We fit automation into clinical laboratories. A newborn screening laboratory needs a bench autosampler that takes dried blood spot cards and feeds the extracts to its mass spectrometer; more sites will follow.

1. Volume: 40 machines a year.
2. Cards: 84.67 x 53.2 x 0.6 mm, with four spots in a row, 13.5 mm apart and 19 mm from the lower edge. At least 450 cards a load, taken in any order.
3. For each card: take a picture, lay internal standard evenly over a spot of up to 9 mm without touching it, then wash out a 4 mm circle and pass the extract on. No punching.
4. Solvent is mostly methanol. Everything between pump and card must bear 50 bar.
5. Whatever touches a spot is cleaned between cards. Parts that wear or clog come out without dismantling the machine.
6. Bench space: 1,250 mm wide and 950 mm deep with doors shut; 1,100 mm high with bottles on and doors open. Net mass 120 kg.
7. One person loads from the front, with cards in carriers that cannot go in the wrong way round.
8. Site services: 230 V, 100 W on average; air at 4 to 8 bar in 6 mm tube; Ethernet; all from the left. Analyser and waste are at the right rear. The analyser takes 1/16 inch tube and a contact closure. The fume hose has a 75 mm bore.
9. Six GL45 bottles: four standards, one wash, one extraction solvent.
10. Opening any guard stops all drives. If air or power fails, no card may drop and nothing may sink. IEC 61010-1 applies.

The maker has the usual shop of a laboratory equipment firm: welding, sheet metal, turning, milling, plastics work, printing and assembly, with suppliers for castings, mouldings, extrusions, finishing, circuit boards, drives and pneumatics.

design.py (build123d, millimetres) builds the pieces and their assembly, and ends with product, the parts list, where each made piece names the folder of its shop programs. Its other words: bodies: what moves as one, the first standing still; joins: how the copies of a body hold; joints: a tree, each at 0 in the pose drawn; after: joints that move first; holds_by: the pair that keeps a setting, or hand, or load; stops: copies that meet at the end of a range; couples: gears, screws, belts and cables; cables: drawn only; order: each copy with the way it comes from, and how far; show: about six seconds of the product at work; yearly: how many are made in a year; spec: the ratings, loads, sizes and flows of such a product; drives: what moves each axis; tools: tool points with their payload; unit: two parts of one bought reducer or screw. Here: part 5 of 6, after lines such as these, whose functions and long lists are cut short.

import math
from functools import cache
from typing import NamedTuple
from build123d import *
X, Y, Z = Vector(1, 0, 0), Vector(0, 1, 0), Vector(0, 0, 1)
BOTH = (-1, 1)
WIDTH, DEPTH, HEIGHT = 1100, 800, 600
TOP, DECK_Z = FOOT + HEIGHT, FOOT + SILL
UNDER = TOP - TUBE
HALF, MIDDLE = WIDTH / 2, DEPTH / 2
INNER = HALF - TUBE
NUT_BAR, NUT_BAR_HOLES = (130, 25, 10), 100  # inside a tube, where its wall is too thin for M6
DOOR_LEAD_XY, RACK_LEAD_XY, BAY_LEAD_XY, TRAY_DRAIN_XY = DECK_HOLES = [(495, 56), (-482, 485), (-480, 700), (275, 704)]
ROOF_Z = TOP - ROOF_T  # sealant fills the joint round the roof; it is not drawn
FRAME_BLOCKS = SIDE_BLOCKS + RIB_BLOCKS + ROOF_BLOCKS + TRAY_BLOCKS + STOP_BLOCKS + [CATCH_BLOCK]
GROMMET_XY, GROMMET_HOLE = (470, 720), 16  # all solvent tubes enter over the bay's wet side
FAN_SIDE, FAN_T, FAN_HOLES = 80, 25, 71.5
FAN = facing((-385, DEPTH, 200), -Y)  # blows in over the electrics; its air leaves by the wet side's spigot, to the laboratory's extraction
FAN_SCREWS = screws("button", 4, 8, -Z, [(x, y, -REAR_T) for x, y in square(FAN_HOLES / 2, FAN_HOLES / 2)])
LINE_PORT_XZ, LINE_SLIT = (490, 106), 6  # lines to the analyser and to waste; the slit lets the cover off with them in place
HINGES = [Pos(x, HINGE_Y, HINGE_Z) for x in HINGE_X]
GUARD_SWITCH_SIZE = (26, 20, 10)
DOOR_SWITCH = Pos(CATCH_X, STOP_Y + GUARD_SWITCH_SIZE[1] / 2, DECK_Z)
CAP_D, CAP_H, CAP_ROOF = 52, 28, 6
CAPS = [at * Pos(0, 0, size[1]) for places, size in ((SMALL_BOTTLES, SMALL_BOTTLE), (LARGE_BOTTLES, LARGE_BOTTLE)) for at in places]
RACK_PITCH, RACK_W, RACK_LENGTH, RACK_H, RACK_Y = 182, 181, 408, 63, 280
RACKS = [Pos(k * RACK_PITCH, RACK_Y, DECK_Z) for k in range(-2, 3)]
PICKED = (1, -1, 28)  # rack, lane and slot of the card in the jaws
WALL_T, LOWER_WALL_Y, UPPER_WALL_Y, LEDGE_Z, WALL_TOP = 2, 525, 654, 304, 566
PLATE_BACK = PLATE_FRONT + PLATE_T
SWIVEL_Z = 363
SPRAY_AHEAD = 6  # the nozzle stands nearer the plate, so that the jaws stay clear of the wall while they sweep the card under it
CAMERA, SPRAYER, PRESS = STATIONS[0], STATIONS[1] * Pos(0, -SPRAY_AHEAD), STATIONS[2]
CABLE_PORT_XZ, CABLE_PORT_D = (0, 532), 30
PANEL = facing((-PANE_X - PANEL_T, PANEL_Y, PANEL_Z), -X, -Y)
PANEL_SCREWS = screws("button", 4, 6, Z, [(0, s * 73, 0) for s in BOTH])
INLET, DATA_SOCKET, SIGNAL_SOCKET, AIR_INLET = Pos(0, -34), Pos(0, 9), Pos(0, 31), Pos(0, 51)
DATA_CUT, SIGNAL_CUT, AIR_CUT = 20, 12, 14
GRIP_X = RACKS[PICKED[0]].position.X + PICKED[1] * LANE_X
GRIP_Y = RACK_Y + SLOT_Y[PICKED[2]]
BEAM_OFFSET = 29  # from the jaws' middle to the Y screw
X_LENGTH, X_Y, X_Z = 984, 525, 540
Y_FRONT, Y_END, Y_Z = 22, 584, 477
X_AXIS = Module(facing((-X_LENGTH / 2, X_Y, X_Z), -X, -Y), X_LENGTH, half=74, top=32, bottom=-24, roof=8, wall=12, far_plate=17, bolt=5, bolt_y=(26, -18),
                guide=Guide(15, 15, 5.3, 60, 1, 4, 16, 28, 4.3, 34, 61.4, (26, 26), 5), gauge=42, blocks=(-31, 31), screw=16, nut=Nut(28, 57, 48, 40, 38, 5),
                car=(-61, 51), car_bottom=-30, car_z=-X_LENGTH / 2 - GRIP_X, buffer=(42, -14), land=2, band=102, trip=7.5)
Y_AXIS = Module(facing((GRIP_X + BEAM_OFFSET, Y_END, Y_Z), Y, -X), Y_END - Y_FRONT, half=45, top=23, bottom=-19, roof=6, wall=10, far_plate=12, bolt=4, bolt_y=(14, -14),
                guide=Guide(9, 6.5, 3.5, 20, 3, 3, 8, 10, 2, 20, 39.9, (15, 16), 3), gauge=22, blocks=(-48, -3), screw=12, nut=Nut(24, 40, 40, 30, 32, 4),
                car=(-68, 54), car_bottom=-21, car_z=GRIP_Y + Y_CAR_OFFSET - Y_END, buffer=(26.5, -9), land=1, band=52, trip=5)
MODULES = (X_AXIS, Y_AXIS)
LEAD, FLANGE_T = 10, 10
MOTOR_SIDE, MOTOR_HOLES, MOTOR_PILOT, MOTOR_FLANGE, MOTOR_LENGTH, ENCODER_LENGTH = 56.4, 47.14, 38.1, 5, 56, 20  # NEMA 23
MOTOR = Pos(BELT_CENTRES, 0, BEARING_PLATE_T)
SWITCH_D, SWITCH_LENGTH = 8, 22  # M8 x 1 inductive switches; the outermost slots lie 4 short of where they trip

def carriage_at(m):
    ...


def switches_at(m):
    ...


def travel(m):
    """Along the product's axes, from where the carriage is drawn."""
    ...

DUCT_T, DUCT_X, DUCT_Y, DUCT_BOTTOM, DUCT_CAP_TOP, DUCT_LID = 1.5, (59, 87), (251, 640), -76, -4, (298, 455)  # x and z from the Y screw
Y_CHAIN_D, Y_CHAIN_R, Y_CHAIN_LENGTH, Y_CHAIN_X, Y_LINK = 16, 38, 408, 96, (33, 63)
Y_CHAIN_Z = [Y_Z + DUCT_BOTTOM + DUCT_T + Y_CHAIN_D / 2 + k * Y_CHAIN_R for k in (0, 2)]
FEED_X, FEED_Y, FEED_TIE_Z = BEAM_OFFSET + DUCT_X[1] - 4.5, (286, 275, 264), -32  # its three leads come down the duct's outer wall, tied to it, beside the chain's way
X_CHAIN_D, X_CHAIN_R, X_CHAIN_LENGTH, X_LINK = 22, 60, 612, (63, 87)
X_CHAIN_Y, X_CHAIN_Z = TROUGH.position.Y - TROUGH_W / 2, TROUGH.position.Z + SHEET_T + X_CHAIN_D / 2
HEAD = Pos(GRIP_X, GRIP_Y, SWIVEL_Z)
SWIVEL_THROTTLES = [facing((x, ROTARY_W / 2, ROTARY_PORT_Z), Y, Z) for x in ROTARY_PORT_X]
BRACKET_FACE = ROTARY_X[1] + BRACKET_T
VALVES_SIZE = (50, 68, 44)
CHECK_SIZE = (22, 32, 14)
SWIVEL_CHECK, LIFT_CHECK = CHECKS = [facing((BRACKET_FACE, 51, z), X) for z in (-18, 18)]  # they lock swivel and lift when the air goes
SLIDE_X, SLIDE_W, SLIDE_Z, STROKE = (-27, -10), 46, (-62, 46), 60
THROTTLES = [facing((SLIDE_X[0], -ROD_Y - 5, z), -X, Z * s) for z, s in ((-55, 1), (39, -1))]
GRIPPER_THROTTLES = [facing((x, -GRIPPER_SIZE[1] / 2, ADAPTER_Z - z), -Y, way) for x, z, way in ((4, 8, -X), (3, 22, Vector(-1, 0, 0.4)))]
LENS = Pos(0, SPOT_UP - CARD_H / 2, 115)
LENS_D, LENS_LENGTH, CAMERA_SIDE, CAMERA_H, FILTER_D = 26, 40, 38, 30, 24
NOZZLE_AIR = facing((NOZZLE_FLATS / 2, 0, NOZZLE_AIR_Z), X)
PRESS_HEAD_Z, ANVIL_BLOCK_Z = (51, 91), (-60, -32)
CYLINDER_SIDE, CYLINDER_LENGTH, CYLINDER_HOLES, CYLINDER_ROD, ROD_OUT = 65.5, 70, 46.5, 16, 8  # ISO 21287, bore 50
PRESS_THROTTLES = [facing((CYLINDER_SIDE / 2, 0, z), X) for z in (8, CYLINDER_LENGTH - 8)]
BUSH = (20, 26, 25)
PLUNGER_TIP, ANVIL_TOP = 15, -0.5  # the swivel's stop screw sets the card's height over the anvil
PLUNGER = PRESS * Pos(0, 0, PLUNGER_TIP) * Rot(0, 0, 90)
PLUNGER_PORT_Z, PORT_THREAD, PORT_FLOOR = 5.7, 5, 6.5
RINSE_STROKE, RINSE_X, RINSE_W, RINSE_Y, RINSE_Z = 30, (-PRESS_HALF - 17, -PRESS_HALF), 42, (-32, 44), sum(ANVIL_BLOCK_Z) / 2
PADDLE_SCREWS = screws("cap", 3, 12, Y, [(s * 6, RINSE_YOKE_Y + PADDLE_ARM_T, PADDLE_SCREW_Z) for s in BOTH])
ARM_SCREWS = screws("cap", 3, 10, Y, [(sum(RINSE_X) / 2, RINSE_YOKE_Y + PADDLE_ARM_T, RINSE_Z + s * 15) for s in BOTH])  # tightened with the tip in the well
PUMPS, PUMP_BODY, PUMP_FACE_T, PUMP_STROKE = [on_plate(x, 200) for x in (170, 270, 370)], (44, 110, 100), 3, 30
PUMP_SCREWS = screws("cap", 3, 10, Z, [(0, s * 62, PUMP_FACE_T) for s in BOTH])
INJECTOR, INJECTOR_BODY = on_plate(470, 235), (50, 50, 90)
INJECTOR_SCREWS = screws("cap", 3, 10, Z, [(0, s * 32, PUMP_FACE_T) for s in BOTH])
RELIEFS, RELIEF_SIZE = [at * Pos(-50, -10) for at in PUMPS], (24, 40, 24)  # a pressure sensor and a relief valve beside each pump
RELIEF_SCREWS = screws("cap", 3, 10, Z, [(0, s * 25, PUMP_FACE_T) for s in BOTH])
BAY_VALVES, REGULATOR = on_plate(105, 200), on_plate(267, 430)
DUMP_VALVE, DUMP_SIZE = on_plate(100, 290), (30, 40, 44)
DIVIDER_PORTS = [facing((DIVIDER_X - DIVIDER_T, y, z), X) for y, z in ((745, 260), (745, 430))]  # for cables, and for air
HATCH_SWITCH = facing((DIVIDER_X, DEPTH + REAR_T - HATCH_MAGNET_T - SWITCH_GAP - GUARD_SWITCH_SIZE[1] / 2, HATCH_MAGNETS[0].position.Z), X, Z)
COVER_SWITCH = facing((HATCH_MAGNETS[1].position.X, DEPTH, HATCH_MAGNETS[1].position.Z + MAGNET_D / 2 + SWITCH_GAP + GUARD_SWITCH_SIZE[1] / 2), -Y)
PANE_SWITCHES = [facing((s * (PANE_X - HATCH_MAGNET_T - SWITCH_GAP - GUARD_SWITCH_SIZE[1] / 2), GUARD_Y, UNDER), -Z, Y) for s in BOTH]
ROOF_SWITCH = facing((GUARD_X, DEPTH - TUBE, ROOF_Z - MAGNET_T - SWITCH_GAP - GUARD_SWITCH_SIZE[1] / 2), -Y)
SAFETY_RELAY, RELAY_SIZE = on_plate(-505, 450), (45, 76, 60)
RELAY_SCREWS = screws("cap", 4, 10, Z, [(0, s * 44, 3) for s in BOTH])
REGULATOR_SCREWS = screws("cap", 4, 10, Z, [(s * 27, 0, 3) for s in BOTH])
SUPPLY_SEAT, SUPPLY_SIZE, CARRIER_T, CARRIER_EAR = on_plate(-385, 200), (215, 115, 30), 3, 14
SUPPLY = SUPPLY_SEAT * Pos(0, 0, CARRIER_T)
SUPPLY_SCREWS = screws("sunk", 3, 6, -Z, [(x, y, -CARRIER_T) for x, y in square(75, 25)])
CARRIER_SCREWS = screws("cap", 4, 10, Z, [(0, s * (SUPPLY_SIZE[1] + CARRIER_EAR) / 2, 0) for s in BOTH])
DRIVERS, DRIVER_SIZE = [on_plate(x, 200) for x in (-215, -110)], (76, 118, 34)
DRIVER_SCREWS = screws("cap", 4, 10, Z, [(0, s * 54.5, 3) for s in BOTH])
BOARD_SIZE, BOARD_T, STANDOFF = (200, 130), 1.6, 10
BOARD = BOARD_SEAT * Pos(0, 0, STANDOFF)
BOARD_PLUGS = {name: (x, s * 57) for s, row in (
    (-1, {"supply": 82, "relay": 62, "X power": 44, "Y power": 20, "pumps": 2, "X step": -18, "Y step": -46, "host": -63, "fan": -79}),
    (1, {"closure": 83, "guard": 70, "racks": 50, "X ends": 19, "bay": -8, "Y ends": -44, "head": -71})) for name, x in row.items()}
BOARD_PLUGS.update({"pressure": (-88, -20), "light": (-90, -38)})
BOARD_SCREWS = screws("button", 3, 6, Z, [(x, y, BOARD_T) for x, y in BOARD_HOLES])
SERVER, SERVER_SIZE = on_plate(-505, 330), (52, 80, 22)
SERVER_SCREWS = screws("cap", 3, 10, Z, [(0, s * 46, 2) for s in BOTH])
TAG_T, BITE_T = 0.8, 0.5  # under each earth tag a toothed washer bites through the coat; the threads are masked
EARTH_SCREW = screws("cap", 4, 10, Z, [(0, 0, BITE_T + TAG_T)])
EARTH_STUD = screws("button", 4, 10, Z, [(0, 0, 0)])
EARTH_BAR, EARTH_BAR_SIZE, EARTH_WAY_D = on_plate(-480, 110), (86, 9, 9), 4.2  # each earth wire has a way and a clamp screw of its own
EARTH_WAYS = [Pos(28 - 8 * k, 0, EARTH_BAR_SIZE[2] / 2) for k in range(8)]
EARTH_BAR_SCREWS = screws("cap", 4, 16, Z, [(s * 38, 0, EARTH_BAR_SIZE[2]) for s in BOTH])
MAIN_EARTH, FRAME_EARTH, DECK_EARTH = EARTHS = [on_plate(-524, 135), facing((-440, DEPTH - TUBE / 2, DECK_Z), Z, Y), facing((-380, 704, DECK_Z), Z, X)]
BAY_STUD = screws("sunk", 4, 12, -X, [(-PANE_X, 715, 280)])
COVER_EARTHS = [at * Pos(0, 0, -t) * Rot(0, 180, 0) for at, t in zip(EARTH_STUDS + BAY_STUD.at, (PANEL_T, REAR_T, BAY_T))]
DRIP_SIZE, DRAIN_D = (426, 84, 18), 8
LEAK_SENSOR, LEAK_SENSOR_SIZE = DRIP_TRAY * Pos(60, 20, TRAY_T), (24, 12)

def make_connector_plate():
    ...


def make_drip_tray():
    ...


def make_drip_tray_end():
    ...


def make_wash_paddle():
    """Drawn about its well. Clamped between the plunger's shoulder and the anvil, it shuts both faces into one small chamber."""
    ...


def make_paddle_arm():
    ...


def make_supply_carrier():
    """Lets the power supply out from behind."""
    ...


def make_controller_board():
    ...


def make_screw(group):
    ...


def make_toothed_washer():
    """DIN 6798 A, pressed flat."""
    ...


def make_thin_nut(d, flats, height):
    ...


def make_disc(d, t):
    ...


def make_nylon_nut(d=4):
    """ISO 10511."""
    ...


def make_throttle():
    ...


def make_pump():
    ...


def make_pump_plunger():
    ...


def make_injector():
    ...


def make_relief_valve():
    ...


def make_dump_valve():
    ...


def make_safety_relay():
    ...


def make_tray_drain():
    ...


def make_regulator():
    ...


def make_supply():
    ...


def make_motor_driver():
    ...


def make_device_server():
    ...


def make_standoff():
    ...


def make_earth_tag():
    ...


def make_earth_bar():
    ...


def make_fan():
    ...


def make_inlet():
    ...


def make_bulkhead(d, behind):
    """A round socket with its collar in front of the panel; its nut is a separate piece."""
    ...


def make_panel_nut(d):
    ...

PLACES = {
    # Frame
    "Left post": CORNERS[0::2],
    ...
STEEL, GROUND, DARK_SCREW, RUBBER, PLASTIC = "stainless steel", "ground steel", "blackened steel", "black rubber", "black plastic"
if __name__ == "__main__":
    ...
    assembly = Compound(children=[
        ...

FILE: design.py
        *[at * make_throttle() for at in PLACES["Paddle throttle"]],  # Paddle throttle
        *[at * make_paddle_arm() for at in PLACES["Paddle arm"]],  # Paddle arm
        *[at * make_screw(ARM_SCREWS) for at in PLACES["Arm screw"]],  # Arm screw
        *[at * make_wash_paddle() for at in PLACES["Wash paddle"]],  # Wash paddle
        *[at * make_screw(PADDLE_SCREWS) for at in PLACES["Paddle screw"]],  # Paddle screw
        *[at * make_pump() for at in PLACES["Pump"]],  # Pump
        *[at * make_pump_plunger() for at in PLACES["Pump plunger"]],  # Pump plunger
        *[at * make_screw(PUMP_SCREWS) for at in PLACES["Pump screw"]],  # Pump screw
        *[at * make_relief_valve() for at in PLACES["Relief valve"]],  # Relief valve
        *[at * make_screw(RELIEF_SCREWS) for at in PLACES["Relief valve screw"]],  # Relief valve screw
        *[at * make_injector() for at in PLACES["Injection valve"]],  # Injection valve
        *[at * make_screw(INJECTOR_SCREWS) for at in PLACES["Injection valve screw"]],  # Injection valve screw
        *[at * make_drip_tray() for at in PLACES["Drip tray"]],  # Drip tray
        *[at * make_drip_tray_end() for at in PLACES["Drip tray end"]],  # Drip tray end
        *[at * make_tray_drain() for at in PLACES["Tray drain"]],  # Tray drain
        *[at * make_thin_nut(DRAIN_D, 13, 4) for at in PLACES["Drain nut"]],  # Drain nut
        *[at * make_disc(*LEAK_SENSOR_SIZE) for at in PLACES["Leak sensor"]],  # Leak sensor
        *[at * make_regulator() for at in PLACES["Regulator"]],  # Regulator
        *[at * make_screw(REGULATOR_SCREWS) for at in PLACES["Regulator screw"]],  # Regulator screw
        *[at * make_dump_valve() for at in PLACES["Dump valve"]],  # Dump valve
        *[at * make_screw(RELIEF_SCREWS) for at in PLACES["Dump valve screw"]],  # Dump valve screw
        *[at * make_supply() for at in PLACES["Power supply"]],  # Power supply
        *[at * make_screw(SUPPLY_SCREWS) for at in PLACES["Supply screw"]],  # Supply screw
        *[at * make_supply_carrier() for at in PLACES["Supply carrier"]],  # Supply carrier
        *[at * make_screw(CARRIER_SCREWS) for at in PLACES["Carrier screw"]],  # Carrier screw
        *[at * make_motor_driver() for at in PLACES["Motor driver"]],  # Motor driver
        *[at * make_screw(DRIVER_SCREWS) for at in PLACES["Motor driver screw"]],  # Motor driver screw
        *[at * make_safety_relay() for at in PLACES["Safety relay"]],  # Safety relay
        *[at * make_screw(RELAY_SCREWS) for at in PLACES["Relay screw"]],  # Relay screw
        *[at * make_controller_board() for at in PLACES["Controller board"]],  # Controller board
        *[at * make_standoff() for at in PLACES["Standoff"]],  # Standoff
        *[at * make_screw(BOARD_SCREWS) for at in PLACES["Board screw"]],  # Board screw
        *[at * make_device_server() for at in PLACES["Device server"]],  # Device server
        *[at * make_screw(SERVER_SCREWS) for at in PLACES["Server screw"]],  # Server screw
        *[at * make_earth_bar() for at in PLACES["Earth bar"]],  # Earth bar
        *[at * make_screw(EARTH_BAR_SCREWS) for at in PLACES["Earth bar screw"]],  # Earth bar screw
        *[at * make_toothed_washer() for at in PLACES["Toothed washer"]],  # Toothed washer
        *[at * make_earth_tag() for at in PLACES["Earth tag"]],  # Earth tag
        *[at * make_screw(EARTH_SCREW) for at in PLACES["Earth screw"]],  # Earth screw
        *[at * make_screw(EARTH_STUD) for at in PLACES["Earth stud"]],  # Earth stud
        *[at * make_screw(BAY_STUD) for at in PLACES["Bay stud"]],  # Bay stud
        *[at * make_nylon_nut() for at in PLACES["Earth nut"]],  # Earth nut
        *[at * make_fan() for at in PLACES["Fan"]],  # Fan
        *[at * make_screw(FAN_SCREWS) for at in PLACES["Fan screw"]],  # Fan screw
        *[at * make_connector_plate() for at in PLACES["Connector plate"]],  # Connector plate
        *[at * make_screw(PANEL_SCREWS) for at in PLACES["Connector plate screw"]],  # Connector plate screw
        *[at * make_inlet() for at in PLACES["Mains inlet"]],  # Mains inlet
        *[at * make_bulkhead(DATA_CUT, 24) for at in PLACES["Data socket"]],  # Data socket
        *[at * make_panel_nut(DATA_CUT) for at in PLACES["Data socket nut"]],  # Data socket nut
        *[at * make_bulkhead(SIGNAL_CUT, 24) for at in PLACES["Signal socket"]],  # Signal socket
        *[at * make_panel_nut(SIGNAL_CUT) for at in PLACES["Signal socket nut"]],  # Signal socket nut
        *[at * make_bulkhead(AIR_CUT, 24) for at in PLACES["Air inlet"]],  # Air inlet
        *[at * make_panel_nut(AIR_CUT) for at in PLACES["Air inlet nut"]],  # Air inlet nut
    ])


def every(*names, where=None):
    """The copies of these pieces, or those whose place meets a condition."""
    return [f"{name}-{k + 1}" for name in names for k, at in enumerate(PLACES[name]) if not where or where(at.position)]


def share(k, count, *names):
    """One of so many equal shares of each piece's copies."""
    return [copy for name in names for size in [len(PLACES[name]) // count] for copy in every(name)[k * size:(k + 1) * size]]


def place(copy):
    name, number = copy.rsplit("-", 1)
    return PLACES[name][int(number) - 1]


def xyz(v):
    return [round(c, 3) + 0 for c in v]


def put(copies, way=None, travel=40):
    step = {"put": copies.split(", ") if isinstance(copies, str) else copies}
    return {**step, "from": xyz(way), "travel": travel} if way else step


def along_axes(copies, travel=30, own=Z):
    """Steps that bring each copy in along an axis of its own, as a screw is driven."""
    ways = {}
    for copy in copies:
        ways.setdefault(tuple(xyz((place(copy) * Pos(own)).position - place(copy).position)), []).append(copy)
    return [put(some, Vector(way), travel) for way, some in ways.items()]


def fasten(*names, travel=30):
    return [step for name in names for step in along_axes(every(name), travel)]


def group(name, *steps):
    return {"group": name, "steps": list(steps)}


# ---- What turns with each screw and each motor, and what stands still round them
SPINDLE = ("Fixed inner ring", "Floating inner ring", "Lock nut", "Shim", "Circlip")
HOUSING = ("Fixed outer ring", "Floating outer ring", "Seat shim", "Bearing cap", "Buffer", "Far buffer", "End dowel", "Home switch", "Limit switch", "Switch nut", "Motor plate", "Motor plate screw",
           "Motor", "Motor screw", "Motor nut", "Belt", "Belt cover", "Belt cover screw")
JAW = ("Gripper finger", "Jaw bar", "Jaw fork", "Finger screw", "Fork screw")
HELD_CARD = every("Card")[-1]
HEAD_AT = HEAD.position

PRESS_STROKE = PLUNGER_TIP - ANVIL_TOP
CLEAR = {"lift": STROKE / 2}  # the card is drawn out of its slot before the head travels


def running(a):
    return every(*(f"{a} {name}" for name in ("carriage", "block", "block screw", "ball nut", "nut screw")))


def screw_bodies(k, a):
    return {f"{a} screw": [f"{a} ball screw-1", *share(k, 2, *SPINDLE), *share(2 * k, 4, "Pulley", "Set screw")],
            f"{a} rotor": [f"Motor shaft-{k + 1}", *share(2 * k + 1, 4, "Pulley", "Set screw")]}


def module_joints(k, a, on, moves, axis):
    m = MODULES[k]
    return [{"name": a, "type": "slide", "on": on, "moves": moves, "at": xyz((m.home * carriage_at(m)).position), "axis": xyz(axis), "range": travel(m), "after": CLEAR},
            {"name": f"{a} screw", "type": "hinge", "on": on, "moves": f"{a} screw", "at": xyz(m.home.position), "axis": xyz(axis)},
            {"name": f"{a} rotor", "type": "hinge", "on": on, "moves": f"{a} rotor", "at": xyz((m.home * MOTOR).position), "axis": xyz(axis)}]


def module_couples(k, a):
    return [{"follows": f"{a} screw", "drive": a, "ratio": -360 / LEAD, "between": [f"{a} ball screw-1", f"{a} ball nut-1"], "unit": True},
            {"follows": f"{a} rotor", "drive": f"{a} screw", "between": [f"Pulley-{2 * k + 2}", f"Pulley-{2 * k + 1}"], "belt": f"Belt-{k + 1}"}]


def module_steps(k, a):
    m, out = MODULES[k], Plane(MODULES[k].home).z_dir

    def own(*names):
        return share(k, 2, *names)

    fixed = list(zip(own("Fixed inner ring"), own("Fixed outer ring")))
    return [put(f"{a} beam-1"), put(every(f"{a} rail"), -Z, 60), *fasten(f"{a} rail screw", travel=60), put(every(f"{a} block"), out, m.length),
            put(f"{a} carriage-1", -Z, 60), *fasten(f"{a} block screw", travel=60), put(f"{a} ball screw-1, {a} ball nut-1", out, m.length + 20), *fasten(f"{a} nut screw", travel=m.length),
            *along_axes(own("End dowel")), put(f"{a} bearing plate-1", out, 50), *fasten(f"{a} near bolt"), put(f"{a} end plate-1", -out), *fasten(f"{a} far bolt"),
            *({"put": own(name), "path": [xyz(way * 8), xyz(Z * -40)]} for name, way in (("Buffer", -out), ("Far buffer", out))),
            *(put(list(rings), out, 50) for rings in fixed), put(own("Shim", "Seat shim"), out), put(own("Lock nut"), out),
            put(own("Floating inner ring", "Floating outer ring"), -out), put(own("Circlip"), -out), put(own("Bearing cap"), -out), *along_axes(own("Home switch", "Limit switch")),
            *along_axes(own("Switch nut")), put(f"{a} band-1", -Z), *fasten(f"{a} band screw"),
            put(own("Motor plate"), out), *along_axes(own("Motor plate screw")), put(own("Motor", "Motor shaft"), -out),
            *(put([nut], Z * math.copysign(1, place(nut).position.Z - m.home.position.Z), 12) for nut in own("Motor nut")), *along_axes(own("Motor screw")),
            put(own("Pulley"), out), *along_axes(own("Set screw")), {"put": own("Belt"), "in_place": "wound"}, put(own("Belt cover"), out), *along_axes(own("Belt cover screw"))]


def corner_groups(k):
    post = f"{('Left', 'Right')[k % 2]} post-{k // 2 + 1}"
    return [group(f"post {k}", put(post), put(f"Post plug-{k + 1}", -Z, 80), *along_axes(share(k, 4, "Sill spigot")), *along_axes(share(k, 4, "Sill bolt"), 50)),
            group(f"corner {k}", put(f"Corner cube-{k + 1}"), *along_axes(share(k, 4, "Top spigot")), *along_axes(share(k, 4, "Cube bolt"), 50))]


def nut_bar(k, way):
    return [put(f"Nut bar-{k}", way, HALF + NUT_BAR[0]), *along_axes([f"Nut bar screw-{k}"])]


def side_groups(k, front, rear):
    own = [screw for corner in (front, rear) for screw in share(corner, 4, "Tube screw", "Sill screw") if abs(place(screw).position.X) >= INNER]
    return [group(f"top {k}", put(f"Side rail-{k}"), *nut_bar(k, Y), put(f"@corner {front}", -Y), put(f"@corner {rear}", Y)),
            group(f"side {k}", put(f"Side sill-{k}"), put(f"@post {front}", -Y), put(f"@post {rear}", Y), put(f"@top {k}", Z),
                  *(step for screw in own for step in along_axes([screw])))]


def rack_group(k):
    def own(name):
        return share(k, len(RACKS), name)

    cards = [card for card in every("Card")[:-1] if rack_under(card) == f"Rack base-{k + 1}"]
    return group(f"rack {k}", put(own("Rack base")), put(own("Centre comb"), Z), *along_axes(own("Centre screw")), *along_axes(own("Side comb"), own=-Z), *along_axes(own("Comb screw")),
                 *along_axes(own("Comb dowel")), put(own("Rack front"), -Y), *along_axes(own("Front screw")), put(own("Rack back"), Y), *along_axes(own("Back screw")), put(own("Rack striker"), Y),
                 *([put(cards, Z, 60)] if cards else []))


def jaw_group(k, way):
    return group(f"jaw {k}", put(f"Jaw fork-{k + 1}"), put(f"Jaw bar-{k + 1}", way), *along_axes(share(k, 2, "Fork screw")))


def tray_group(name, k=0):
    return group(f"{name.lower()} {k}", put(f"{name}-{k + 1}"), put(share(k, len(PLACES[name]), f"{name} end"), Z, 60))


def earth_steps(k, nut=None, travel=15):
    """A toothed washer and a tag, under a screw or on a stud under a nut."""
    return [step for copy in (f"Toothed washer-{k}", f"Earth tag-{k}", f"Earth nut-{nut}" if nut else f"Earth screw-{k}") for step in along_axes([copy], travel)]


def rack_under(copy):
    return f"Rack base-{round(place(copy).position.X / RACK_PITCH) + len(RACKS) // 2 + 1}"


GRIPPER_PIECES = every("Slide rods", "Gripper adapter", "Yoke screw", "Yoke dowel", "Gripper screw", "Gripper dowel", "Gripper body") + share(1, 2, "Throttle")
PARKED = {copy: [0, 0, STROKE / 2] for copy in [*GRIPPER_PIECES, *every(*JAW), HELD_CARD]}
FRAME_SHARE = slice(len(FRAME_BLOCKS))
HOOD_SHARE = slice(len(FRAME_BLOCKS), None)
ORDER = [
    # Weldments, frame and deck
    tray_group("Bottle tray"), tray_group("Bottle tray", 1), tray_group("Drip tray"),
    *(step for k in range(4) for step in corner_groups(k)), *side_groups(1, 0, 3), *side_groups(2, 1, 2),
    group("front sill", put("Front sill-1"), *nut_bar(3, X)), group("rear sill", put("Rear sill-1"), *nut_bar(4, X)),
    put("@side 1"), put("@front sill", X), put("@rear sill", X), put("Front rail-1, Rear rail-1", X), put("@side 2", X),
    *along_axes(every("Tube screw", "Sill screw", where=lambda p: abs(p.X) < INNER)), *fasten("Foot"),
    *along_axes(every("Deck angle"), own=Y), *fasten("Angle bolt"), {"put": ["Deck-1"], "path": [[0, 0, 60], [0, -DEPTH, 0]]}, *fasten("Deck screw"),
    # Gantry: the dowels carry the X module while it is shimmed and bolted
    group("X module", *module_steps(0, "X"), *fasten("Saddle dowel"), put("X saddle-1", -Z), *fasten("Saddle screw"), put("Chain trough-1", -Y), *fasten("Trough screw")),
    {"put": ["@X module"], "path": [[0, 0, -60], [-WIDTH, 0, 0]]}, *fasten("Hanger dowel", "Hanger bolt"), put(every("Hanger shim"), Z),
    jaw_group(0, Y), jaw_group(1, -Y), group("head cover", put("Head cover-1"), put(every("Cover spacer"), Y)),
    group("gripper", put(every("Gripper body", "Gripper finger")), *along_axes(every("Throttle")[2:]), *fasten("Gripper dowel"), put("Gripper adapter-1", Z), *fasten("Gripper screw", "Yoke dowel"),
          put("@jaw 0", Y), put("@jaw 1", -Y), *fasten("Finger screw"), put([HELD_CARD], -Z, 50)),
    group("head bracket", put("Head bracket-1"), *fasten("Bracket dowel")), group("slide", put("Slide body-1, Slide rods-1"), *fasten("Slide dowel")),
    group("Y module", *module_steps(1, "Y"), *fasten("End plate screw", "Table dowel"), put("Y table-1", -Z), *fasten("Table screw"),
          put("@head bracket", -Z), *fasten("Head bolt"), put("Y chain driver-1", X), *fasten("Y driver screw"), put("Chain duct-1", Y, 400), *fasten("Duct screw", "Beam dowel"),
          put("X chain driver-1", Z), *fasten("X driver screw"),
          put("Rotary body-1, Rotary table-1", -X), *fasten("Rotary screw", "Swivel throttle"), put(["Valve block-1", *every("Check valve")], X), *along_axes(share(0, 2, "Valve screw")),
          *fasten("Check valve screw"), put("@head cover", -Z, 150), *fasten("Cover front screw", "Cover side screw", travel=50),
          put("Swivel disc-1", -X), *fasten("Disc screw"), put("@slide", -X), *fasten("Slide screw"), *along_axes(every("Throttle")[:2]),
          put("@gripper", -Z), *fasten("Yoke screw", travel=15)),
    {"put": ["@Y module"], "path": [[0, 0, -10], [0, -DEPTH, 0]]}, *fasten("Beam bolt", travel=50),
    # Stations, pumps and electrics, on their plate
    group("cylinder", put("Cylinder body-1, Cylinder rod-1"), put("Ram-1", -Z), *fasten("Press throttle", "Press lock")),
    group("plunger", put("Plunger-1"), *fasten("Frit", "Tube nut")),
    group("ram", put("Press head-1"), put("Press bush-1", -Z), *fasten("Key pin"), put("@cylinder", Z, 70), *fasten("Cylinder bolt", travel=90), put("@plunger", -Z), *fasten("Plunger screw")),
    group("rinse cup", put("Rinse cup-1"), put("Drain barb-2", -Z), put("Anvil seal-1", Z)),
    group("press", put("Anvil block-1"), put("@rinse cup", Z), put("Anvil-1", Z), put(every("Tie pillar"), Z), put("@ram", Z), *fasten("Tie bolt", travel=130)),
    group("sprayer", put("Spray bracket-1"), put("Spray nozzle-1", -Z), put("Spray nut-1", Z), put("Spray needle-1", Z, 50), *fasten("Spray throttle")),
    group("spray cup", put("Spray bracket-2"), put("Spray cup-1", Z), put("Spray nut-2", -Z), put("Drain barb-1", -Z)),
    group("supply", put("Power supply-1"), put("Supply carrier-1", -Y), *fasten("Supply screw")),
    group("modules", put("Module plate-1"), put(every("Plate shoe"), -Z), *fasten("Shoe screw"), put("Plate grommet-1", Y), put("@supply", Y), put("@press", Y), put("Camera bracket-1", Y),
          put("@sprayer", Y), put("@spray cup", Y), *fasten("Press screw", "Camera bracket screw", "Spray screw"), put("Camera-1", Z, 50), *fasten("Camera screw"), put("Ring light-1", -Z),
          put(every("Pane block")[HOOD_SHARE], Y), *along_axes(every("Block bolt")[HOOD_SHARE]), put("Camera hood-1", Y, 100), *fasten("Hood screw"),
          *(put(share(k, len(PUMPS), "Pump", "Pump plunger"), Y, 110) for k in range(len(PUMPS))),
          put(["Valve block-2", *every("Injection valve", "Relief valve", "Regulator", "Dump valve", "Safety relay", "Device server", "Motor driver", "Standoff")], Y, 100), put("Controller board-1", Y),
          *along_axes(share(1, 2, "Valve screw")), *earth_steps(1), put("Earth bar-1", Y), *fasten("Earth bar screw"),
          *fasten("Pump screw", "Injection valve screw", "Relief valve screw", "Regulator screw", "Dump valve screw", "Relay screw", "Carrier screw", "Motor driver screw", "Server screw", "Board screw")),
    group("lower wall", put("Lower wall-1"), *fasten("Ledge nut")),
    put("@modules", X, WIDTH), *fasten("Shoe dowel", "Plate bolt"), *earth_steps(2), *earth_steps(3), *fasten("Deck grommet", travel=15),
    put("@lower wall", X, WIDTH), {"put": ["Upper wall-1"], "path": [[0, -3, 0], [WIDTH, 0, 0]]}, *fasten("Flange screw", "Ledge screw", "Wall screw"),
    group("paddle", put("Paddle arm-1"), put("Wash paddle-1", -Y), *fasten("Paddle screw")),
    {"put": ["Paddle cylinder-1", "Paddle rods-1"], "path": [[-5, 0, 0], [0, 140, 0]]}, *fasten("Paddle cylinder screw", "Paddle throttle"), put("@paddle", Y, 80), *fasten("Arm screw"),
    group("divider", put("Divider-1"), *fasten("Divider grommet"), put("Hatch switch-1", X), *fasten("Hatch switch screw")),
    put("@divider", Y, 140), *fasten("Divider screw", travel=140),
    group("drip tray", put("@drip tray 0"), put("Tray drain-1", Z), put("Drain nut-1", -Z), put("Leak sensor-1", Z)),
    {"put": ["@drip tray"], "path": [[0, 0, 13], [0, 140, 0]]},
    # The racks' guides and the door's stops; then the racks slide in along the deck, as in use
    group("rack stop", put("Rack stop-1"), put(every("Rack pin", "Rack magnet"), -Y), *fasten("Rack switch", "Rack switch nut")),
    put("@rack stop", Z, 25), *fasten("Rack stop screw"), put(every("Rack guide"), Z, 8), *fasten("Guide screw", travel=10),
    *(step for block, bolt in zip(every("Pane block")[FRAME_SHARE], every("Block bolt")) for step in along_axes([block], 15, Y) + along_axes([bolt])),
    *fasten("Door pad", "Catch magnet"), put("Door switch-1", Z), *fasten("Door switch screw"),    *({"put": share(k, 3, name), "path": [[0, 0, -20], [80 * s, 0, 0]]} for k, s in enumerate(BOTH) for name in ("Guard switch", "Guard switch screw")),  # in through the open sides
    *(step for name in ("Guard switch", "Guard switch screw") for step in along_axes(share(2, 3, name))),
    *(rack_group(k) for k in range(len(RACKS))),
    *({**put([f"@rack {k}"], -Y, 520), **({"aside": PARKED} if k == PICKED[0] else {})} for k in range(len(RACKS))),
    # Door and covers
    group("door", put("Door pane-1"), put("Door bar-1", -Z), *fasten("Bar screw"), put("Door magnet-1, Striker-1", Y), put("Door strip-1", Y),
          *(put(share(k, len(HINGES), "Hinge leaf", "Hinge flap"), -Y) for k in range(len(HINGES))), *fasten("Flap screw"), put("Fascia-1", Y), put("Fascia angle-1", Y), *fasten("Leaf screw")),
    put("@door", -Y, 60), {"put": every("Fascia screw"), "path": [[0, 0, -15], [0, 70, 0], [0, 0, 100]]},
    group("connectors", put("Connector plate-1"), put("Mains inlet-1, Data socket-1, Signal socket-1, Air inlet-1", -X), put("Data socket nut-1, Signal socket nut-1, Air inlet nut-1", X),
          put("Earth stud-1", -X), *earth_steps(4, 1)),
    group("left bay side", put("Left bay side-1"), *fasten("Bay stud"), *earth_steps(6, 3)),
    put("@left bay side", -X), put("Right bay side-1", X), *fasten("Bay screw"), put("@connectors", -X), *fasten("Connector plate screw"),
    group("left pane", put("Left pane-1"), *along_axes(["Pane magnet-1"])), group("right pane", put("Right pane-1"), *along_axes(["Pane magnet-2"])),
    put("@left pane", -X), put("@right pane", X), *fasten("Pane screw", "Bay pane screw"),
    group("roof", put("Roof-1"), *fasten("Roof magnet")),
    put(every("Roof rib"), Z), put("@roof", Z), *fasten("Rib end screw", "Rib screw", "Roof screw", "Beam roof screw", "Roof grommet"),
    group("rear cover", put("Rear cover-1"), *fasten("Hatch nut"), put("Fan-1", -Y), put("Exhaust spigot-1", Y), *fasten("Fan screw", "Rear grommet"), put("Earth stud-2", Y), *earth_steps(5, 2),
          *fasten("Cover switch screw"), put("Hatch switch-2", -Y), *fasten("Cover switch nut")),
    group("hatch", put("Hatch-1"), put(every("Hatch magnet"), -Y)),
    put("@rear cover", Y), *fasten("Rear screw"), put("@hatch", Y), *fasten("Hatch screw"),
    # Solvents
    put("@bottle tray 0", Z), put("@bottle tray 1", Z), put(every("Small bottle", "Large bottle"), Z, 60), *(put(share(k, len(CAPS), "Bottle cap", "Cap insert"), Z) for k in range(len(CAPS))),
]


def cable(d, finish, *way):
    """A body's name, then the points that it carries, and so on; an axis gives its own heading, and any other point heads mainly along the longer of its two legs."""
    bodies, points, given = [], [], []
    for item in way:
        if isinstance(item, str):
            body = item
            continue
        point, head = (item.position, item.direction) if isinstance(item, Axis) else (Vector(item), None)
        if not points or (point - points[-1]).length > 0.1:
            bodies.append(body)
            points.append(point)
            given.append(head)
    legs = [(b - a) * (b - a).length for a, b in zip(points, points[1:])]
    heads = [(a + b).normalized() if head is None else head for head, a, b in zip(given, legs[:1] + legs, legs + legs[-1:])]
    return {"d": d, "finish": finish, "through": [[body, xyz(point), xyz(head)] for body, point, head in zip(bodies, points, heads)]}


def corners_of(points):
    """Each point of a way, with the headings before and after it."""
    legs = [(b - a).normalized() for a, b in zip(points, points[1:])]
    return zip(points, legs[:1] + legs, legs + legs[-1:])


def bends(*way):
    """A way that runs straight from point to point; each corner is rounded to the radius that was named last."""
    turns = corners_of([Vector(item) for item in way if isinstance(item, (tuple, Vector))])
    for item in way:
        if isinstance(item, str):
            yield item
        elif isinstance(item, (int, float)):
            radius = item
        else:
            corner, before, after = next(turns)
            half = math.radians(before.get_angle(after)) / 2
            yield Axis(corner - before * radius * math.tan(half), before)
            if half > 0.5:
                yield Axis(corner + (after - before).normalized() * radius * (1 / math.cos(half) - 1), before + after)
            yield Axis(corner + after * radius * math.tan(half), after)


def hose(d, finish, body, *way):
    """Runs straight from point to point on one body, and turns on three diameters, so that it doesn't kink."""
    return cable(d, finish, body, *bends(3 * d, *way))


def abreast(way, offset):
    """The corners of one lead in a bundle that follows this way, from its place at the start."""
    points = []
    for corner, before, after in corners_of([Vector(point) for point in way]):
        offset = offset - before * (offset.dot(before + after) / before.dot(before + after))
        points.append(corner + offset)
    return points


def on(frame, *points):
    return [(frame * Pos(*point)).position for point in points]


def plug(name, rise=30):
    """From a socket of the controller board, straight out."""
    return ["cabinet", *on(BOARD, (*BOARD_PLUGS[name], BOARD_T), (*BOARD_PLUGS[name], rise))]


def driver_terminal(k, y):
    """From a motor driver's terminals, out sideways and clear of its top."""
    edge = DRIVER_SIZE[0] / 2
    return on(DRIVERS[k], (edge + 5, y, 24), (edge + 5, y, 50))


def supply_terminal(y):
    """From under the supply's terminal cover, out sideways."""
    return on(SUPPLY, (SUPPLY_SIZE[0] / 2 - 12, y, 22), (SUPPLY_SIZE[0] / 2 + 6, y, 23), (SUPPLY_SIZE[0] / 2 + 20, y, 42))


def relay_terminal(x, row):
    y = row * (RELAY_SIZE[1] / 2 - 6)
    return on(SAFETY_RELAY, (x, y, RELAY_SIZE[2] - 14), (x, y + 3 * row, RELAY_SIZE[2] + 12))


def valve_port(x, row):
    """Out of the bay's valve terminal, whose rows count from the bottom."""
    y = (row - 1.5) * (VALVES_SIZE[1] / 4 - 1)
    return on(BAY_VALVES, (x, y, VALVES_SIZE[2] + 3), (x, y, VALVES_SIZE[2] + 22))


def valve_socket(y):
    return on(BAY_VALVES, (-VALVES_SIZE[0] / 2, y, 6), (-VALVES_SIZE[0] / 2 - 9, y, 16), (-VALVES_SIZE[0] / 2 - 14, y, 52))


def pump_port(k, x, y=38):
    return on(PUMPS[k], (x, y, 60), (x, y, 32))


def relief_port(k, x):
    return on(RELIEFS[k], (x, RELIEF_SIZE[1] / 2 + 16, 24), (x, RELIEF_SIZE[1] / 2, 14))


def divider_port(k, dy=0, dz=0):
    """Through a grommet, from the dry side to the wet one."""
    return [(DIVIDER_PORTS[k] * Pos(dy, dz, x)).position for x in (-16, 16)]


def solvent_tube(k):
    """From a bottle's bottom, out of its cap and over the roof to a grommet, then down to a pump's selector."""
    cap, (lane, pump, inlet) = CAPS[k], SOLVENT_LINES[k]
    x, y, z = cap.position
    side = math.copysign(1, x)
    gx, gy, port = GROMMET_XY[0] + 3 * (lane - 1), GROMMET_XY[1] - 1.5 * side, pump_port(pump, *SELECTOR_INLETS[inlet])
    drop = min(port[0].X, PRESS.position.X - 85 + 3 * side)  # beside the wash station
    centre = Pos(x - 7, y, z + 36) * Rot(0, 0, TUBE_SWINGS[k]) * Pos(TUBE_LOOP, 0, 0)
    loop = [(centre * Rot(0, angle, 0) * Pos(-TUBE_LOOP, 0, 0)).position for angle in range(0, 161, 40)]
    way = [(gx, gy - 70, TOP + 70)] if side > 0 else [(x + 20, 590, TOP + 55), (x + 160, gy + 3 * lane, TOP + 6), (gx - 130, gy + 3 * lane, TOP + 6), (gx - 60, gy + 3 * lane, TOP + 6), (gx - 20, gy, TOP + 28)]
    return cable(1.6, "clear", "cabinet", *on(cap, (-7, 0, TOP + 10 - z), (-7, 0, CAP_ROOF + 22)), *loop, (loop[-1].X, loop[-1].Y + 50, z - 30), (loop[-1].X, loop[-1].Y + 190, TOP + 75), *way,
                 (gx, gy, TOP + 14), (gx, gy, ROOF_Z - 2), (gx, gy, ROOF_Z - 16), (gx - 40, 730 + 3 * k, UNDER - 10), (drop + 30, 750 + 3 * k, UNDER - 18), (drop, 770, 520), (drop, 770, 300), *port)


def plunger_capillary(s):
    """From the plunger's front or rear port, sideways over the jaws and down beside the press, beyond the card's edge at its outermost spot."""
    x, y, z = (PLUNGER * Pos(s * (BUSH[0] / 2 + 5), 0, PLUNGER_PORT_Z)).position
    return ["ram", (x, y, z), (x + 6, y + 9 * s, z + 2), "cabinet", (x + 34, y + 9 * s, z + 6), (x + 74, y + 9 * s, z - 14), (x + 76, y + 12, z - 80)]


def under_deck(hole, dx, dy):
    """Down a grommet in the deck, and up another into the bay's dry side."""
    (x0, y0), (x1, y1) = ((x + dx, y + dy) for x, y in (hole, BAY_LEAD_XY))
    step = Vector(x1 - x0, y1 - y0).normalized() * 16
    return [(x0, y0, DECK_Z + 10), (x0, y0, DECK_Z - 22), (x0 + step.X, y0 + step.Y, 54), (x1 - step.X, y1 - step.Y, 54), (x1, y1, DECK_Z - 22), (x1, y1, DECK_Z + 12),
            (x1 + 4, y1 + 14, 118), (x1 + 12, y1 + 48, 170), (x1 + 14, y1 + 58, 290)]


def door_lead(s):
    """One of the door switch's two channels."""
    x, y = DOOR_LEAD_XY
    return cable(2, SIGNAL, "cabinet", *on(DOOR_SWITCH, (8 + s, GUARD_SWITCH_SIZE[1] / 2, 5), (10 + s, 20, 8)), (x - 8 + s, y - 6, DECK_Z + 18), *under_deck(DOOR_LEAD_XY, 1.2 * s, -3.6),
                 (-490 + 3 * s, 756, 500), *reversed(relay_terminal(-12 + 3 * s, 1)))


def hatch_lead(s):
    """One of the two channels, from the safety relay to the hatch's first switch."""
    x, y, z = on(HATCH_SWITCH, (GUARD_SWITCH_SIZE[0] / 2, 2 * s + 4, 5))[0]
    return cable(2, SIGNAL, "cabinet", *bends(6, (x, y, z), (x, y, z + 20), (x + 14 + 1.2 * s, y - 12, z + 60)), *reversed(divider_port(0, 8, 5 + 1.2 * s)), (-60, 766, 290 + 3 * s),
                 (-420, 766, 490 + 3 * s), *reversed(relay_terminal(3 * s, 1)))


def hatch_link(s):
    """The same channel, on round the opening to the second switch, where it unplugs."""
    start, end = on(HATCH_SWITCH, (GUARD_SWITCH_SIZE[0] / 2, 1.2 * s - 6, 3))[0], on(COVER_SWITCH, (-GUARD_SWITCH_SIZE[0] / 2, 1.2 * s - 4, 8))[0]
    return cable(2, SIGNAL, "cabinet", *bends(8, start, (start.X, start.Y, end.Z), (start.X + 40, end.Y, end.Z), end))


def rack_lead(k):
    """Along the foot of the partition."""
    x, y, z = (PLACES["Rack switch"][k] * Pos(0, 0, SWITCH_LENGTH)).position
    lane, spot = (LOWER_WALL_Y - 4, DECK_Z + 7 + 3.2 * k), Vector(3.2 * (k % 3 - 1), 3.2 * (k // 3) - 0.8)
    return cable(3, SIGNAL, "cabinet", (x, y, z), (x - 4, y + 7, z), (x - 36, *lane), (RACK_LEAD_XY[0] + 30, *lane), (RACK_LEAD_XY[0] + spot.X, RACK_LEAD_XY[1] + 12, DECK_Z + 26),
                 *under_deck(RACK_LEAD_XY, spot.X, spot.Y), (-430, 740, 440), *reversed(plug("racks")[1:]))


def switch_lead(m, k, out=10):
    return on(m.home * switches_at(m)[k], (0, 0, SWITCH_LENGTH), (0, 0, SWITCH_LENGTH + out))


def x_chain(out=0, up=0):
    """From the fixed link to the moving one, so far outside the chain's middle and above it."""
    r, z = X_CHAIN_R + out, X_CHAIN_Z + up
    return ["cabinet", r, (X_LINK[1], X_CHAIN_Y + r, z), *((X_LOOP - r, X_CHAIN_Y + s * r, z) for s in (1, -1)), "bridge", (GRIP_X + X_LINK[1], X_CHAIN_Y - r, z)]


def y_chain(aside=0):
    """From the fixed link to the moving one, so far to the right of the chain's middle."""
    x, (low, high) = GRIP_X + Y_CHAIN_X + aside, Y_CHAIN_Z
    return ["bridge", Y_CHAIN_R, (x, RACK_Y + Y_LINK[0], low), *((x, Y_LOOP + Y_CHAIN_R, z) for z in Y_CHAIN_Z), "head", (x, GRIP_Y + Y_LINK[0], high)]


def over_hood(name, k):
    """The corners of a lead from a socket of the board to the module plate's port; k counts the leads that lie side by side."""
    x, y, z = on(BOARD, (BOARD_PLUGS[name][0] + (3, -3)[k % 2], BOARD_PLUGS[name][1], BOARD_T))[0]
    lane = 724 + 6 * k
    return [(x, y, z), (x, lane, z), (-200, lane, 560), (-34, lane, 560)]


def to_bridge(d, start, out, up, *onward):
    """From these corners in the bay, through the plate's port, over the X beam and through the X chain, in a bundle."""
    _, *feed, port = abreast(X_FEED, Vector(0, out, up))
    return bends("cabinet", 3 * d, *start, (port.X, Vector(start[-1]).Y, port.Z), BUNDLE_R, *reversed(feed), *x_chain(out, up), 3 * d, *onward)


def to_beam(d, start, up, y, *onward):
    """In the X chain's outer layer; then forward over the tray's edge as far as y, and on. Points are measured from the jaws in x."""
    z, turn = X_CHAIN_Z + up, X_LINK[1] + 18
    return cable(d, LEAD_WIRE, *to_bridge(d, start, OUTER_LAYER, up, *on(Pos(GRIP_X, 0), (turn, X_CHAIN_Y - X_CHAIN_R - OUTER_LAYER, z), (turn, y, z), *onward)))


def to_head(d, finish, start, k):
    """In the X chain's inner layer, down the duct's wall and through the Y chain; then over the duct's cap into the gap beside the Y beam, and down that to the valve block."""
    aside, (low, high), (jog, drop, end) = HEAD_LANES[k], Y_CHAIN_Z, HEAD_DROPS[k]
    x, z, top = Y_CHAIN_X + aside, X_CHAIN_Z - aside, high - SWIVEL_Z
    feed = on(Pos(GRIP_X, 0), (FEED_X, X_CHAIN_Y - X_CHAIN_R - INNER_LAYER, z), (FEED_X, FEED_Y[k], z), (FEED_X, FEED_Y[k], low), (x, RACK_Y + Y_LINK[0] - 7 - 2 * k, low))
    down = on(HEAD, (x, jog, top), (GAP_X, drop + 20, top), (GAP_X, drop, top), (GAP_X, drop, 92), (GAP_X, end, 40 + 6 * k), (GAP_X, end, 25.5))
    return cable(d, finish, *to_bridge(d, start, INNER_LAYER, -aside, 15, *feed, *y_chain(aside), 15, *down))


def check_port(at, x, y, out=14):
    return on(HEAD * at, (x, y, CHECK_SIZE[2] + 3), (x, y, CHECK_SIZE[2] + out))


def line_out(dx, dz):
    """Out through the rear grommet."""
    x, z = LINE_PORT_XZ[0] + dx, LINE_PORT_XZ[1] + dz
    return [(x - 8, DEPTH - 38, z + 30), (x, DEPTH - 16, z + 2), (x, DEPTH - 4, z), (x, DEPTH + 6, z)]


def earth_tag(at):
    """The corners of a wire out of a tag's barrel, and away from its seat."""
    return on(at, (0, 16, 2 + BITE_T), (0, 27, 2 + BITE_T), (0, 27, 26))


def injector_port(k):
    return on(INJECTOR * Rot(0, 0, 36 * k), (12, 0, 55), (12, 0, 32))


LEAD_WIRE, SIGNAL, AIR, CAPILLARY = "black rubber", "grey plastic", "#4a78c8 plastic", "#c9b48a plastic"
EARTH_WIRE = "#9fb41e plastic"
CONDUIT = 13  # its bore of 10 takes two 4 mm tubes and two switch leads
TUBE_LOOP, TUBE_SWINGS = 58, (150, 140, 15, 130, 145, 125)  # each solvent tube rises from its cap in a loop
SELECTOR_INLETS = ((-9, 35), (-3, 47), (3, 29), (9, 41))  # round a selector's outlet; those without a tube are plugged
SOLVENT_LINES = ((0, 0, 0), (1, 0, 1), (1, 0, 2), (0, 0, 3), (2, 1, 0), (2, 2, 3))  # lane on the roof, pump and inlet: four standards in the small bottles, wash and extraction in the large ones
X_MOTOR, Y_MOTOR = (m.home * MOTOR for m in MODULES)
MOTOR_SOCKET = (MOTOR_SIDE / 2 + 5, -12)
X_LOOP = X_LINK[0] + (GRIP_X - X_CHAIN_LENGTH + math.pi * X_CHAIN_R) / 2  # the middles of the chains' bends, which go half as far as the axes
Y_LOOP = Y_LINK[1] + (RACK_Y + GRIP_Y + Y_CHAIN_LENGTH - math.pi * Y_CHAIN_R) / 2
OUTER_LAYER, INNER_LAYER, BUNDLE_R = 3, -3.5, 20  # a shelf in the X chain parts the bridge's three leads from the head's three
RISER_X, OVER_BEAM_Z, BEHIND_BEAM_Y = X_LINK[1] + 38, X_Z + X_AXIS.top + 14, (X_Y + X_AXIS.half + UPPER_WALL_Y) / 2
X_FEED = [(X_LINK[1], X_CHAIN_Y + X_CHAIN_R, X_CHAIN_Z), *((RISER_X, X_CHAIN_Y + X_CHAIN_R, z) for z in (X_CHAIN_Z, OVER_BEAM_Z)), (RISER_X, BEHIND_BEAM_Y, OVER_BEAM_Z),
          *((CABLE_PORT_XZ[0], y, CABLE_PORT_XZ[1]) for y in (BEHIND_BEAM_Y, PLATE_BACK + 20))]
HEAD_LANES, GAP_X = (4.8, 0, -5.2), BEAM_OFFSET + (Y_AXIS.half + DUCT_X[0]) / 2  # air, valves and sensors, side by side in the Y chain
HEAD_DROPS = ((-2, -51, 6), (12, -30, 15), (26, -8, 24))  # where each leaves its lane, turns down, and meets the valve block
BEAM_TOP = Y_Z + Y_AXIS.top
Y_SOCKET, Y_HOME, Y_LIMIT = (point - X * GRIP_X for point in (*on(Y_MOTOR, (*MOTOR_SOCKET, -MOTOR_LENGTH - 16)), *(switch_lead(Y_AXIS, k)[0] for k in (0, 1))))
OVER_PARTITION = [(-470, 555, 600), (-476, 610, 602), (-478, 670, 594), (-440, 715, 535), *reversed(plug("X ends")[1:])]
TO_WET_SIDE = [(-230, 752, 310), (-20, 748, 264)]

# Electrics and air
# 230 V, fuse 3.15 A: inlet with two-pole switch -> power supply. Earth: inlet -> earth bar -> one wire each to module plate, supply, frame, deck, connector plate, bay side and rear cover.
# 24 V, 14.6 A: power supply -> controller board. All loads together take 9.1 A at their peaks.
# 24 V unswitched, two fuses of 1 A: the processor's 5 V converter, safety relay and sensors, 0.4 A; fan, ring light and device server, 0.3 A.
# 24 V switched, 8.4 A: the board's soft-start transistor -> the safety relay's two contacts in series -> fuses for the X driver (4 A), Y driver (4 A), pumps (3.15 A) and valves (1 A).
# The switches of door, hatch (two), side panes and roof, two channels each, in series -> safety relay, which tests its contacts at each closing. While they are open a resistor holds the transistor's
# drain at 0 V, so they close without current; the processor then lets the rail rise in 13 ms, at 2 A.
# The processor reads both the relay's signal and the switched rail, and stops if they disagree. Opening any guard stops all drives; there is no stop button.
# X motor and encoder, 2.8 A: driver 1 -> over the partition and the X beam. Y motor and encoder, 2.8 A: driver 2 -> X chain -> along the Y beam to the motor.
# Drivers' step, direction and alarm: board -> one signal cable each. Neither screw needs a brake; both axes lie level.
# Home and limit switches, 24 V: X by their own cables, Y by two leads in the X chain -> board inputs. Rack switches: under the deck -> board inputs.
# Head's valves, 42 mA a solenoid: 5/3 for swivel and lift, 5/2 for the gripper. Their cable of 6 cores runs through both chains, and one of 8 brings back the two magnetic switches of each.
# Bay's valves: press, sprayer, paddle and drying air. Their cable also feeds the exhaust valve, and brings back the switches of press, paddle and air pressure, and the leak sensor.
# Air, 4 to 8 bar: inlet -> regulator -> exhaust valve on the switched 24 V, which vents the whole machine and fills it softly -> bay valves, and chains -> head valves -> a throttle at each port.
# Check valves lock swivel, lift and the press's ram where they are when the air goes; a spring keeps the jaws shut. Between runs the jaws park raised and flat in the camera's port, clear of all racks.
# Pumps and injection valve, 2.4 A in all, with their serial bus: one cable from the board, looped on from unit to unit. Their three pressure sensors likewise -> analogue inputs.
# Board's serial link, through its RS-232 line driver, and camera's USB, 5 V: device server -> data socket. Contact closure: board -> signal socket.
CABLES = [
    # Corrugated conduits round the swivel and the lift, with the air tubes and switch leads inside
    cable(CONDUIT, PLASTIC, "head", *on(HEAD, (96, 35, 2), (100, 72, 10), (86, 102, 20), (50, 118, 30), (-6, 110, 36), (-60, 76, 36)), "wrist", *on(HEAD, (-100, 40, 12), (-116, 20, -26), (-108, 10, -65)),
          "gripper", *on(HEAD, (-80, 0, -98), (-50, -12, -120), (-26, -20, -128))),
    cable(CONDUIT, PLASTIC, "head", *on(HEAD, (86, 66, 22), (68, 86, 29), (36, 96, 36), (-10, 86, 39), (-48, 62, 32)), "wrist", *on(HEAD, (-78, 40, 20), (-90, 22, 2), (-72, 6, -16), (-38, 0, -18))),
    *(hose(4, PLASTIC, "wrist", *on(HEAD, (-45, 1, 2 * s - 18), (-34, -1, 2 * s - 18)), *on(HEAD * at, (27, 0, 5.5), (15, 0, 5.5))) for at, s in zip(THROTTLES, BOTH)),
    *(hose(4, PLASTIC, "gripper", *on(HEAD, (-26, -20, z)), *on(HEAD * at, (22, 0, 5.5), (15, 0, 5.5))) for at, z in zip(GRIPPER_THROTTLES, (-126, -130))),
    *(hose(4, AIR, "head", *on(HEAD * at, (-18, y, 31)), *reversed(check_port(at, -6, y, 17))) for at in CHECKS for y in (-4.5, 4.5)),
    *(hose(4, AIR, "head", *check_port(LIFT_CHECK, 6, y, 15), *on(HEAD * LIFT_CHECK, (18, 4 + y / 2, 29))) for y in (-4.5, 4.5)),
    *(hose(4, AIR, "head", *check_port(SWIVEL_CHECK, 6, y, 15), *on(HEAD, (88, 81, y - 18), (BRACKET_FACE - 5, 81, y - 18)), *on(HEAD * at, (28, 0, 28), (28, 0, 5.5), (15, 0, 5.5)))
      for at, y in zip(SWIVEL_THROTTLES, (-4.5, 4.5))),
    # Energy chains, whose end links grip the leads inside; they are drawn as plain sleeves
    cable(X_CHAIN_D, PLASTIC, *bends(*x_chain())),
    cable(Y_CHAIN_D, PLASTIC, *bends(*y_chain())),
    # The leads in them are chain cables, made for bends of 7.5 diameters. The bridge's lie on the Y beam, under the tray, and leave it before the saddle
    to_beam(6, [*on(DRIVERS[1], *((DRIVER_SIZE[0] / 2 + 5, -25, z) for z in (24, 99))), (-20, 765, 450)], -3.2, 277,
            (78, 277, X_CHAIN_Z - 3.2), *((x, y, BEAM_TOP + 3) for x, y in ((26, 277), (-7, 277), (-7, 400), (-35, 428))), Y_SOCKET - Y * 30, Y_SOCKET),
    to_beam(3, over_hood("Y ends", 0), 1.8, 286,
            (66, 286, X_CHAIN_Z + 1.8), *((x, y, BEAM_TOP + 1.5) for x, y in ((20, 286), (0, 286), (0, 410), (-28, 438))), Y_LIMIT + (-12, -60, 0), Y_LIMIT - X * 12, Y_LIMIT),
    to_beam(3, over_hood("Y ends", 1), 5.2, 252, (56, 220, BEAM_TOP + 1.5), (Y_HOME.X, 175, BEAM_TOP + 1.5), Y_HOME + (0, 20, 12), Y_HOME + Z * 12, Y_HOME),
    to_head(4, PLASTIC, [*on(DUMP_VALVE, (8, 20, 24), (8, 45, 24)), (104, 745, 335), (104, 745, 410), *reversed(divider_port(1, 0, 6)), (12, 745, 460)], 0),  # under the sprayer's card, and up behind it
    *(to_head(5, LEAD_WIRE, over_hood("head", k + 1), k) for k in (1, 2)),
    # Mains, earth and 24 V
    cable(7, LEAD_WIRE, "cabinet", *on(PANEL * INLET, (0, 6, -28), (0, 10, -44)), *reversed(supply_terminal(-20))),

    *(cable(3, EARTH_WIRE, "cabinet", *bends(9, *on(EARTH_BAR * way, (0, 0, 0), (0, 16, 0), (0, 16, out)), *reversed(end))) for way, (out, end) in zip(EARTH_WAYS, (
        (23, earth_tag(MAIN_EARTH)),
        (28, [*earth_tag(COVER_EARTHS[2]), (-530, 698, 205), (-514, 700, 160)]),
        (33, [*on(COVER_EARTHS[0], (0, 14, 4), (0, 14, 24)), (-518, 704, 165)]),
        (36, on(SUPPLY, *((SUPPLY_SIZE[0] / 2 + x, -6, 22) for x in (-12, 16)))),
        (46, on(PANEL * INLET, (6, -12, -28), (6, -12, -48))),
        (38, [*earth_tag(COVER_EARTHS[1]), (-450, 745, 135)]),
        (38, [*earth_tag(FRAME_EARTH), (-446, 745, 124)]),
        (38, earth_tag(DECK_EARTH))))),
    cable(7, LEAD_WIRE, *plug("supply", 40), (-470, 735, 310), *reversed(supply_terminal(30))),
    cable(7, LEAD_WIRE, *plug("relay", 44), (-480, 756, 385), *reversed(relay_terminal(-8, -1))),
    cable(4, SIGNAL, *plug("guard"), (-462, 738, 470), *reversed(relay_terminal(10, 1))),
    *(cable(6, LEAD_WIRE, *plug(f"{a} power", 40), (at.position.X - 70, 738, 290), *reversed(driver_terminal(k, 38))) for k, (a, at) in enumerate(zip("XY", DRIVERS))),
    *(cable(5, SIGNAL, *plug(f"{a} step"), (at.position.X - 60, 752, 280), *reversed(driver_terminal(k, 14))) for k, (a, at) in enumerate(zip("XY", DRIVERS))),
    cable(6, LEAD_WIRE, "cabinet", *driver_terminal(0, -25), (-340, 760, 230), (-460, 765, 400), (-478, 735, 530), (-484, 660, 582), (-484, 480, 582), (-478, 410, 582), (-462, 372, 562),
          *on(X_MOTOR, (MOTOR_SOCKET[0], -8, -61))),
    cable(3, SIGNAL, "cabinet", *switch_lead(X_AXIS, 0, 8), *OVER_PARTITION),
    cable(3, SIGNAL, "cabinet", *switch_lead(X_AXIS, 1, 8), (385, X_Y, 594), (340, X_Y + 12, 577), (-430, X_Y + 12, 577), *OVER_PARTITION),
    *(lead(s) for lead in (door_lead, hatch_lead, hatch_link) for s in BOTH),
    # Safety relay, left pane's switch, roof's and right pane's, with both channels in one lead
    hose(4, SIGNAL, "cabinet", *on(PANE_SWITCHES[0], (13, 0, 5), (38, 0, 5)), *reversed(relay_terminal(18, 1))),
    hose(4, SIGNAL, "cabinet", *on(PANE_SWITCHES[0], (6, 10, 5), (6, 34.5, 5)), *on(ROOF_SWITCH, (-50, 0, 5), (-13, 0, 5))),
    hose(4, SIGNAL, "cabinet", *on(ROOF_SWITCH, (13, 0, 5), (45, 0, 5), (45, -8.5, 70)), (440, 690, 585), *on(PANE_SWITCHES[1], (-10, -32.5, 5), (-10, -10, 5))),
    *(rack_lead(k) for k in range(len(RACKS))),
    cable(3, LEAD_WIRE, *plug("fan"), (-320, 745, 290), *on(FAN, (36, 30, 45), (36, 30, FAN_T))),
    cable(3, LEAD_WIRE, *plug("light"), (-240, 715, 470), (-170, 712, 556), *on(CAMERA, (-24, 6, 200), (-4, 4, 185), (-6, 12, 160), (-4, 28, 120), (0, 22, 84), (0, 13, 70))),
    cable(4, SIGNAL, "cabinet", *on(CAMERA * LENS, (0, 4, CAMERA_H), (0, 4, 70)), (-130, 720, 566), (-430, 745, 520), (-470, 745, 410), *on(SERVER, (-12, 56, 26), (-12, 40, 12))),
    cable(5, SIGNAL, *plug("host", 40), (-400, 728, 335), *on(SERVER, (-56, 0, 20), (-26, 0, 12))),
    cable(5, SIGNAL, "cabinet", *on(SERVER, (0, -28, 12), (0, -60, 18)), (-495, 722, 250), *on(PANEL * DATA_SOCKET, (0, 4, -48), (0, 0, -24))),
    cable(4, SIGNAL, *plug("closure"), (-468, 738, 400), (-490, 738, 250), *on(PANEL * SIGNAL_SOCKET, (0, 0, -44), (0, 0, -24))),
    hose(8, SIGNAL, *plug("bay", 40), (-290, 745, 400), *TO_WET_SIDE, divider_port(0, -6, 4)[0], *on(BAY_VALVES, (6, 64, 73), (6, 58, 22), (6, 32, 22))),
    cable(6, LEAD_WIRE, *plug("pumps", 40), *TO_WET_SIDE, *divider_port(0, 2, -4), (128, 735, 262), *on(PUMPS[0], (22, 88, 22), (16, 67, 3))),
    *(cable(6, LEAD_WIRE, "cabinet", *on(a, (-16, 67, 3), (-24, 75, 18)), *on(b, (24, top + 8, 18), (16, top, 3))) for a, b, top in zip(PUMPS, [*PUMPS[1:], INJECTOR], (67, 67, 37))),
    cable(4, SIGNAL, *plug("pressure"), *TO_WET_SIDE, *divider_port(0, -5, -5), (170, 745, 225), *on(RELIEFS[0], (3, 9, 62), (0, 9, 46))),
    *(cable(4, SIGNAL, "cabinet", *on(a, (0, 9, 46), (-4, 9, 62)), *on(b, (4, 9, 62), (0, 9, 46))) for a, b in zip(RELIEFS, RELIEFS[1:])),
    # From the bay's valve terminal: exhaust valve, air pressure switch, the switches of press and paddle, leak sensor
    *(cable(1.6, LEAD_WIRE, "cabinet", *valve_socket(28 + s), *on(DUMP_VALVE, (-32, s - 14, 44), (-15, s - 10, 36))) for s in BOTH),
    cable(3, SIGNAL, "cabinet", *valve_socket(16), (205, 738, 330), *on(REGULATOR, (30, -14, 62), (13, 0, 54))),
    *(cable(3, SIGNAL, "cabinet", *valve_socket(4), (215, 742, 290), (315, 736, 400), *on(PRESS, (-54, 6, PRESS_HEAD_Z[1] + z - 6), (-CYLINDER_SIDE / 2 - 3, 0, PRESS_HEAD_Z[1] + z))) for z in (20, 50)),
    cable(4, SIGNAL, "cabinet", *valve_socket(-8), (240, 738, 270), *on(PRESS, (RINSE_X[0] - 24, 12, RINSE_Z + 8), (RINSE_X[0], 8, RINSE_Z + 14))),
    cable(3, SIGNAL, "cabinet", *valve_socket(-24), (240, 738, 150), *on(LEAK_SENSOR, (-10, 0, 30), (0, 0, LEAK_SENSOR_SIZE[1]))),
    # Air
    hose(6, AIR, "cabinet", *on(PANEL * AIR_INLET, (0, 0, -24), (0, 0, -50)), (-400, 764, 262), (-170, 772, 300), (0, 756, 415), *divider_port(1, 0, -4), (190, 738, 428),
          *on(REGULATOR, (45, 0, 34), (20, 0, 30))),
    hose(6, AIR, "cabinet", *on(REGULATOR, (-20, 0, 26), (-41, 0, 26)), (296, 735, 345), (175, 730, 296), *on(DUMP_VALVE, (-34, 4, 58), (-34, 4, 22), (-15, 4, 22))),
    cable(6, AIR, "cabinet", *on(DUMP_VALVE, (10, -20, 14), (10, -34, 12)), *on(BAY_VALVES, (15, 46, 8), (15, 34, 6))),
    hose(4, AIR, "cabinet", *valve_port(-2, 3), (175, 738, 330), *on(SPRAYER * NOZZLE_AIR, (35 + SPRAY_AHEAD, 0, 8), (15, 0, 5.5))),
    *(hose(6, AIR, "cabinet", *valve_port(x, 2), (250, 780, 330), (345, 780, at.position.Z + 420), *on(PRESS * Pos(0, 0, PRESS_HEAD_Z[1]) * at, (70, -10, -8), (50, -2, 10), (24, 0, 10)))
      for x, at in zip((14, -2), PRESS_THROTTLES)),
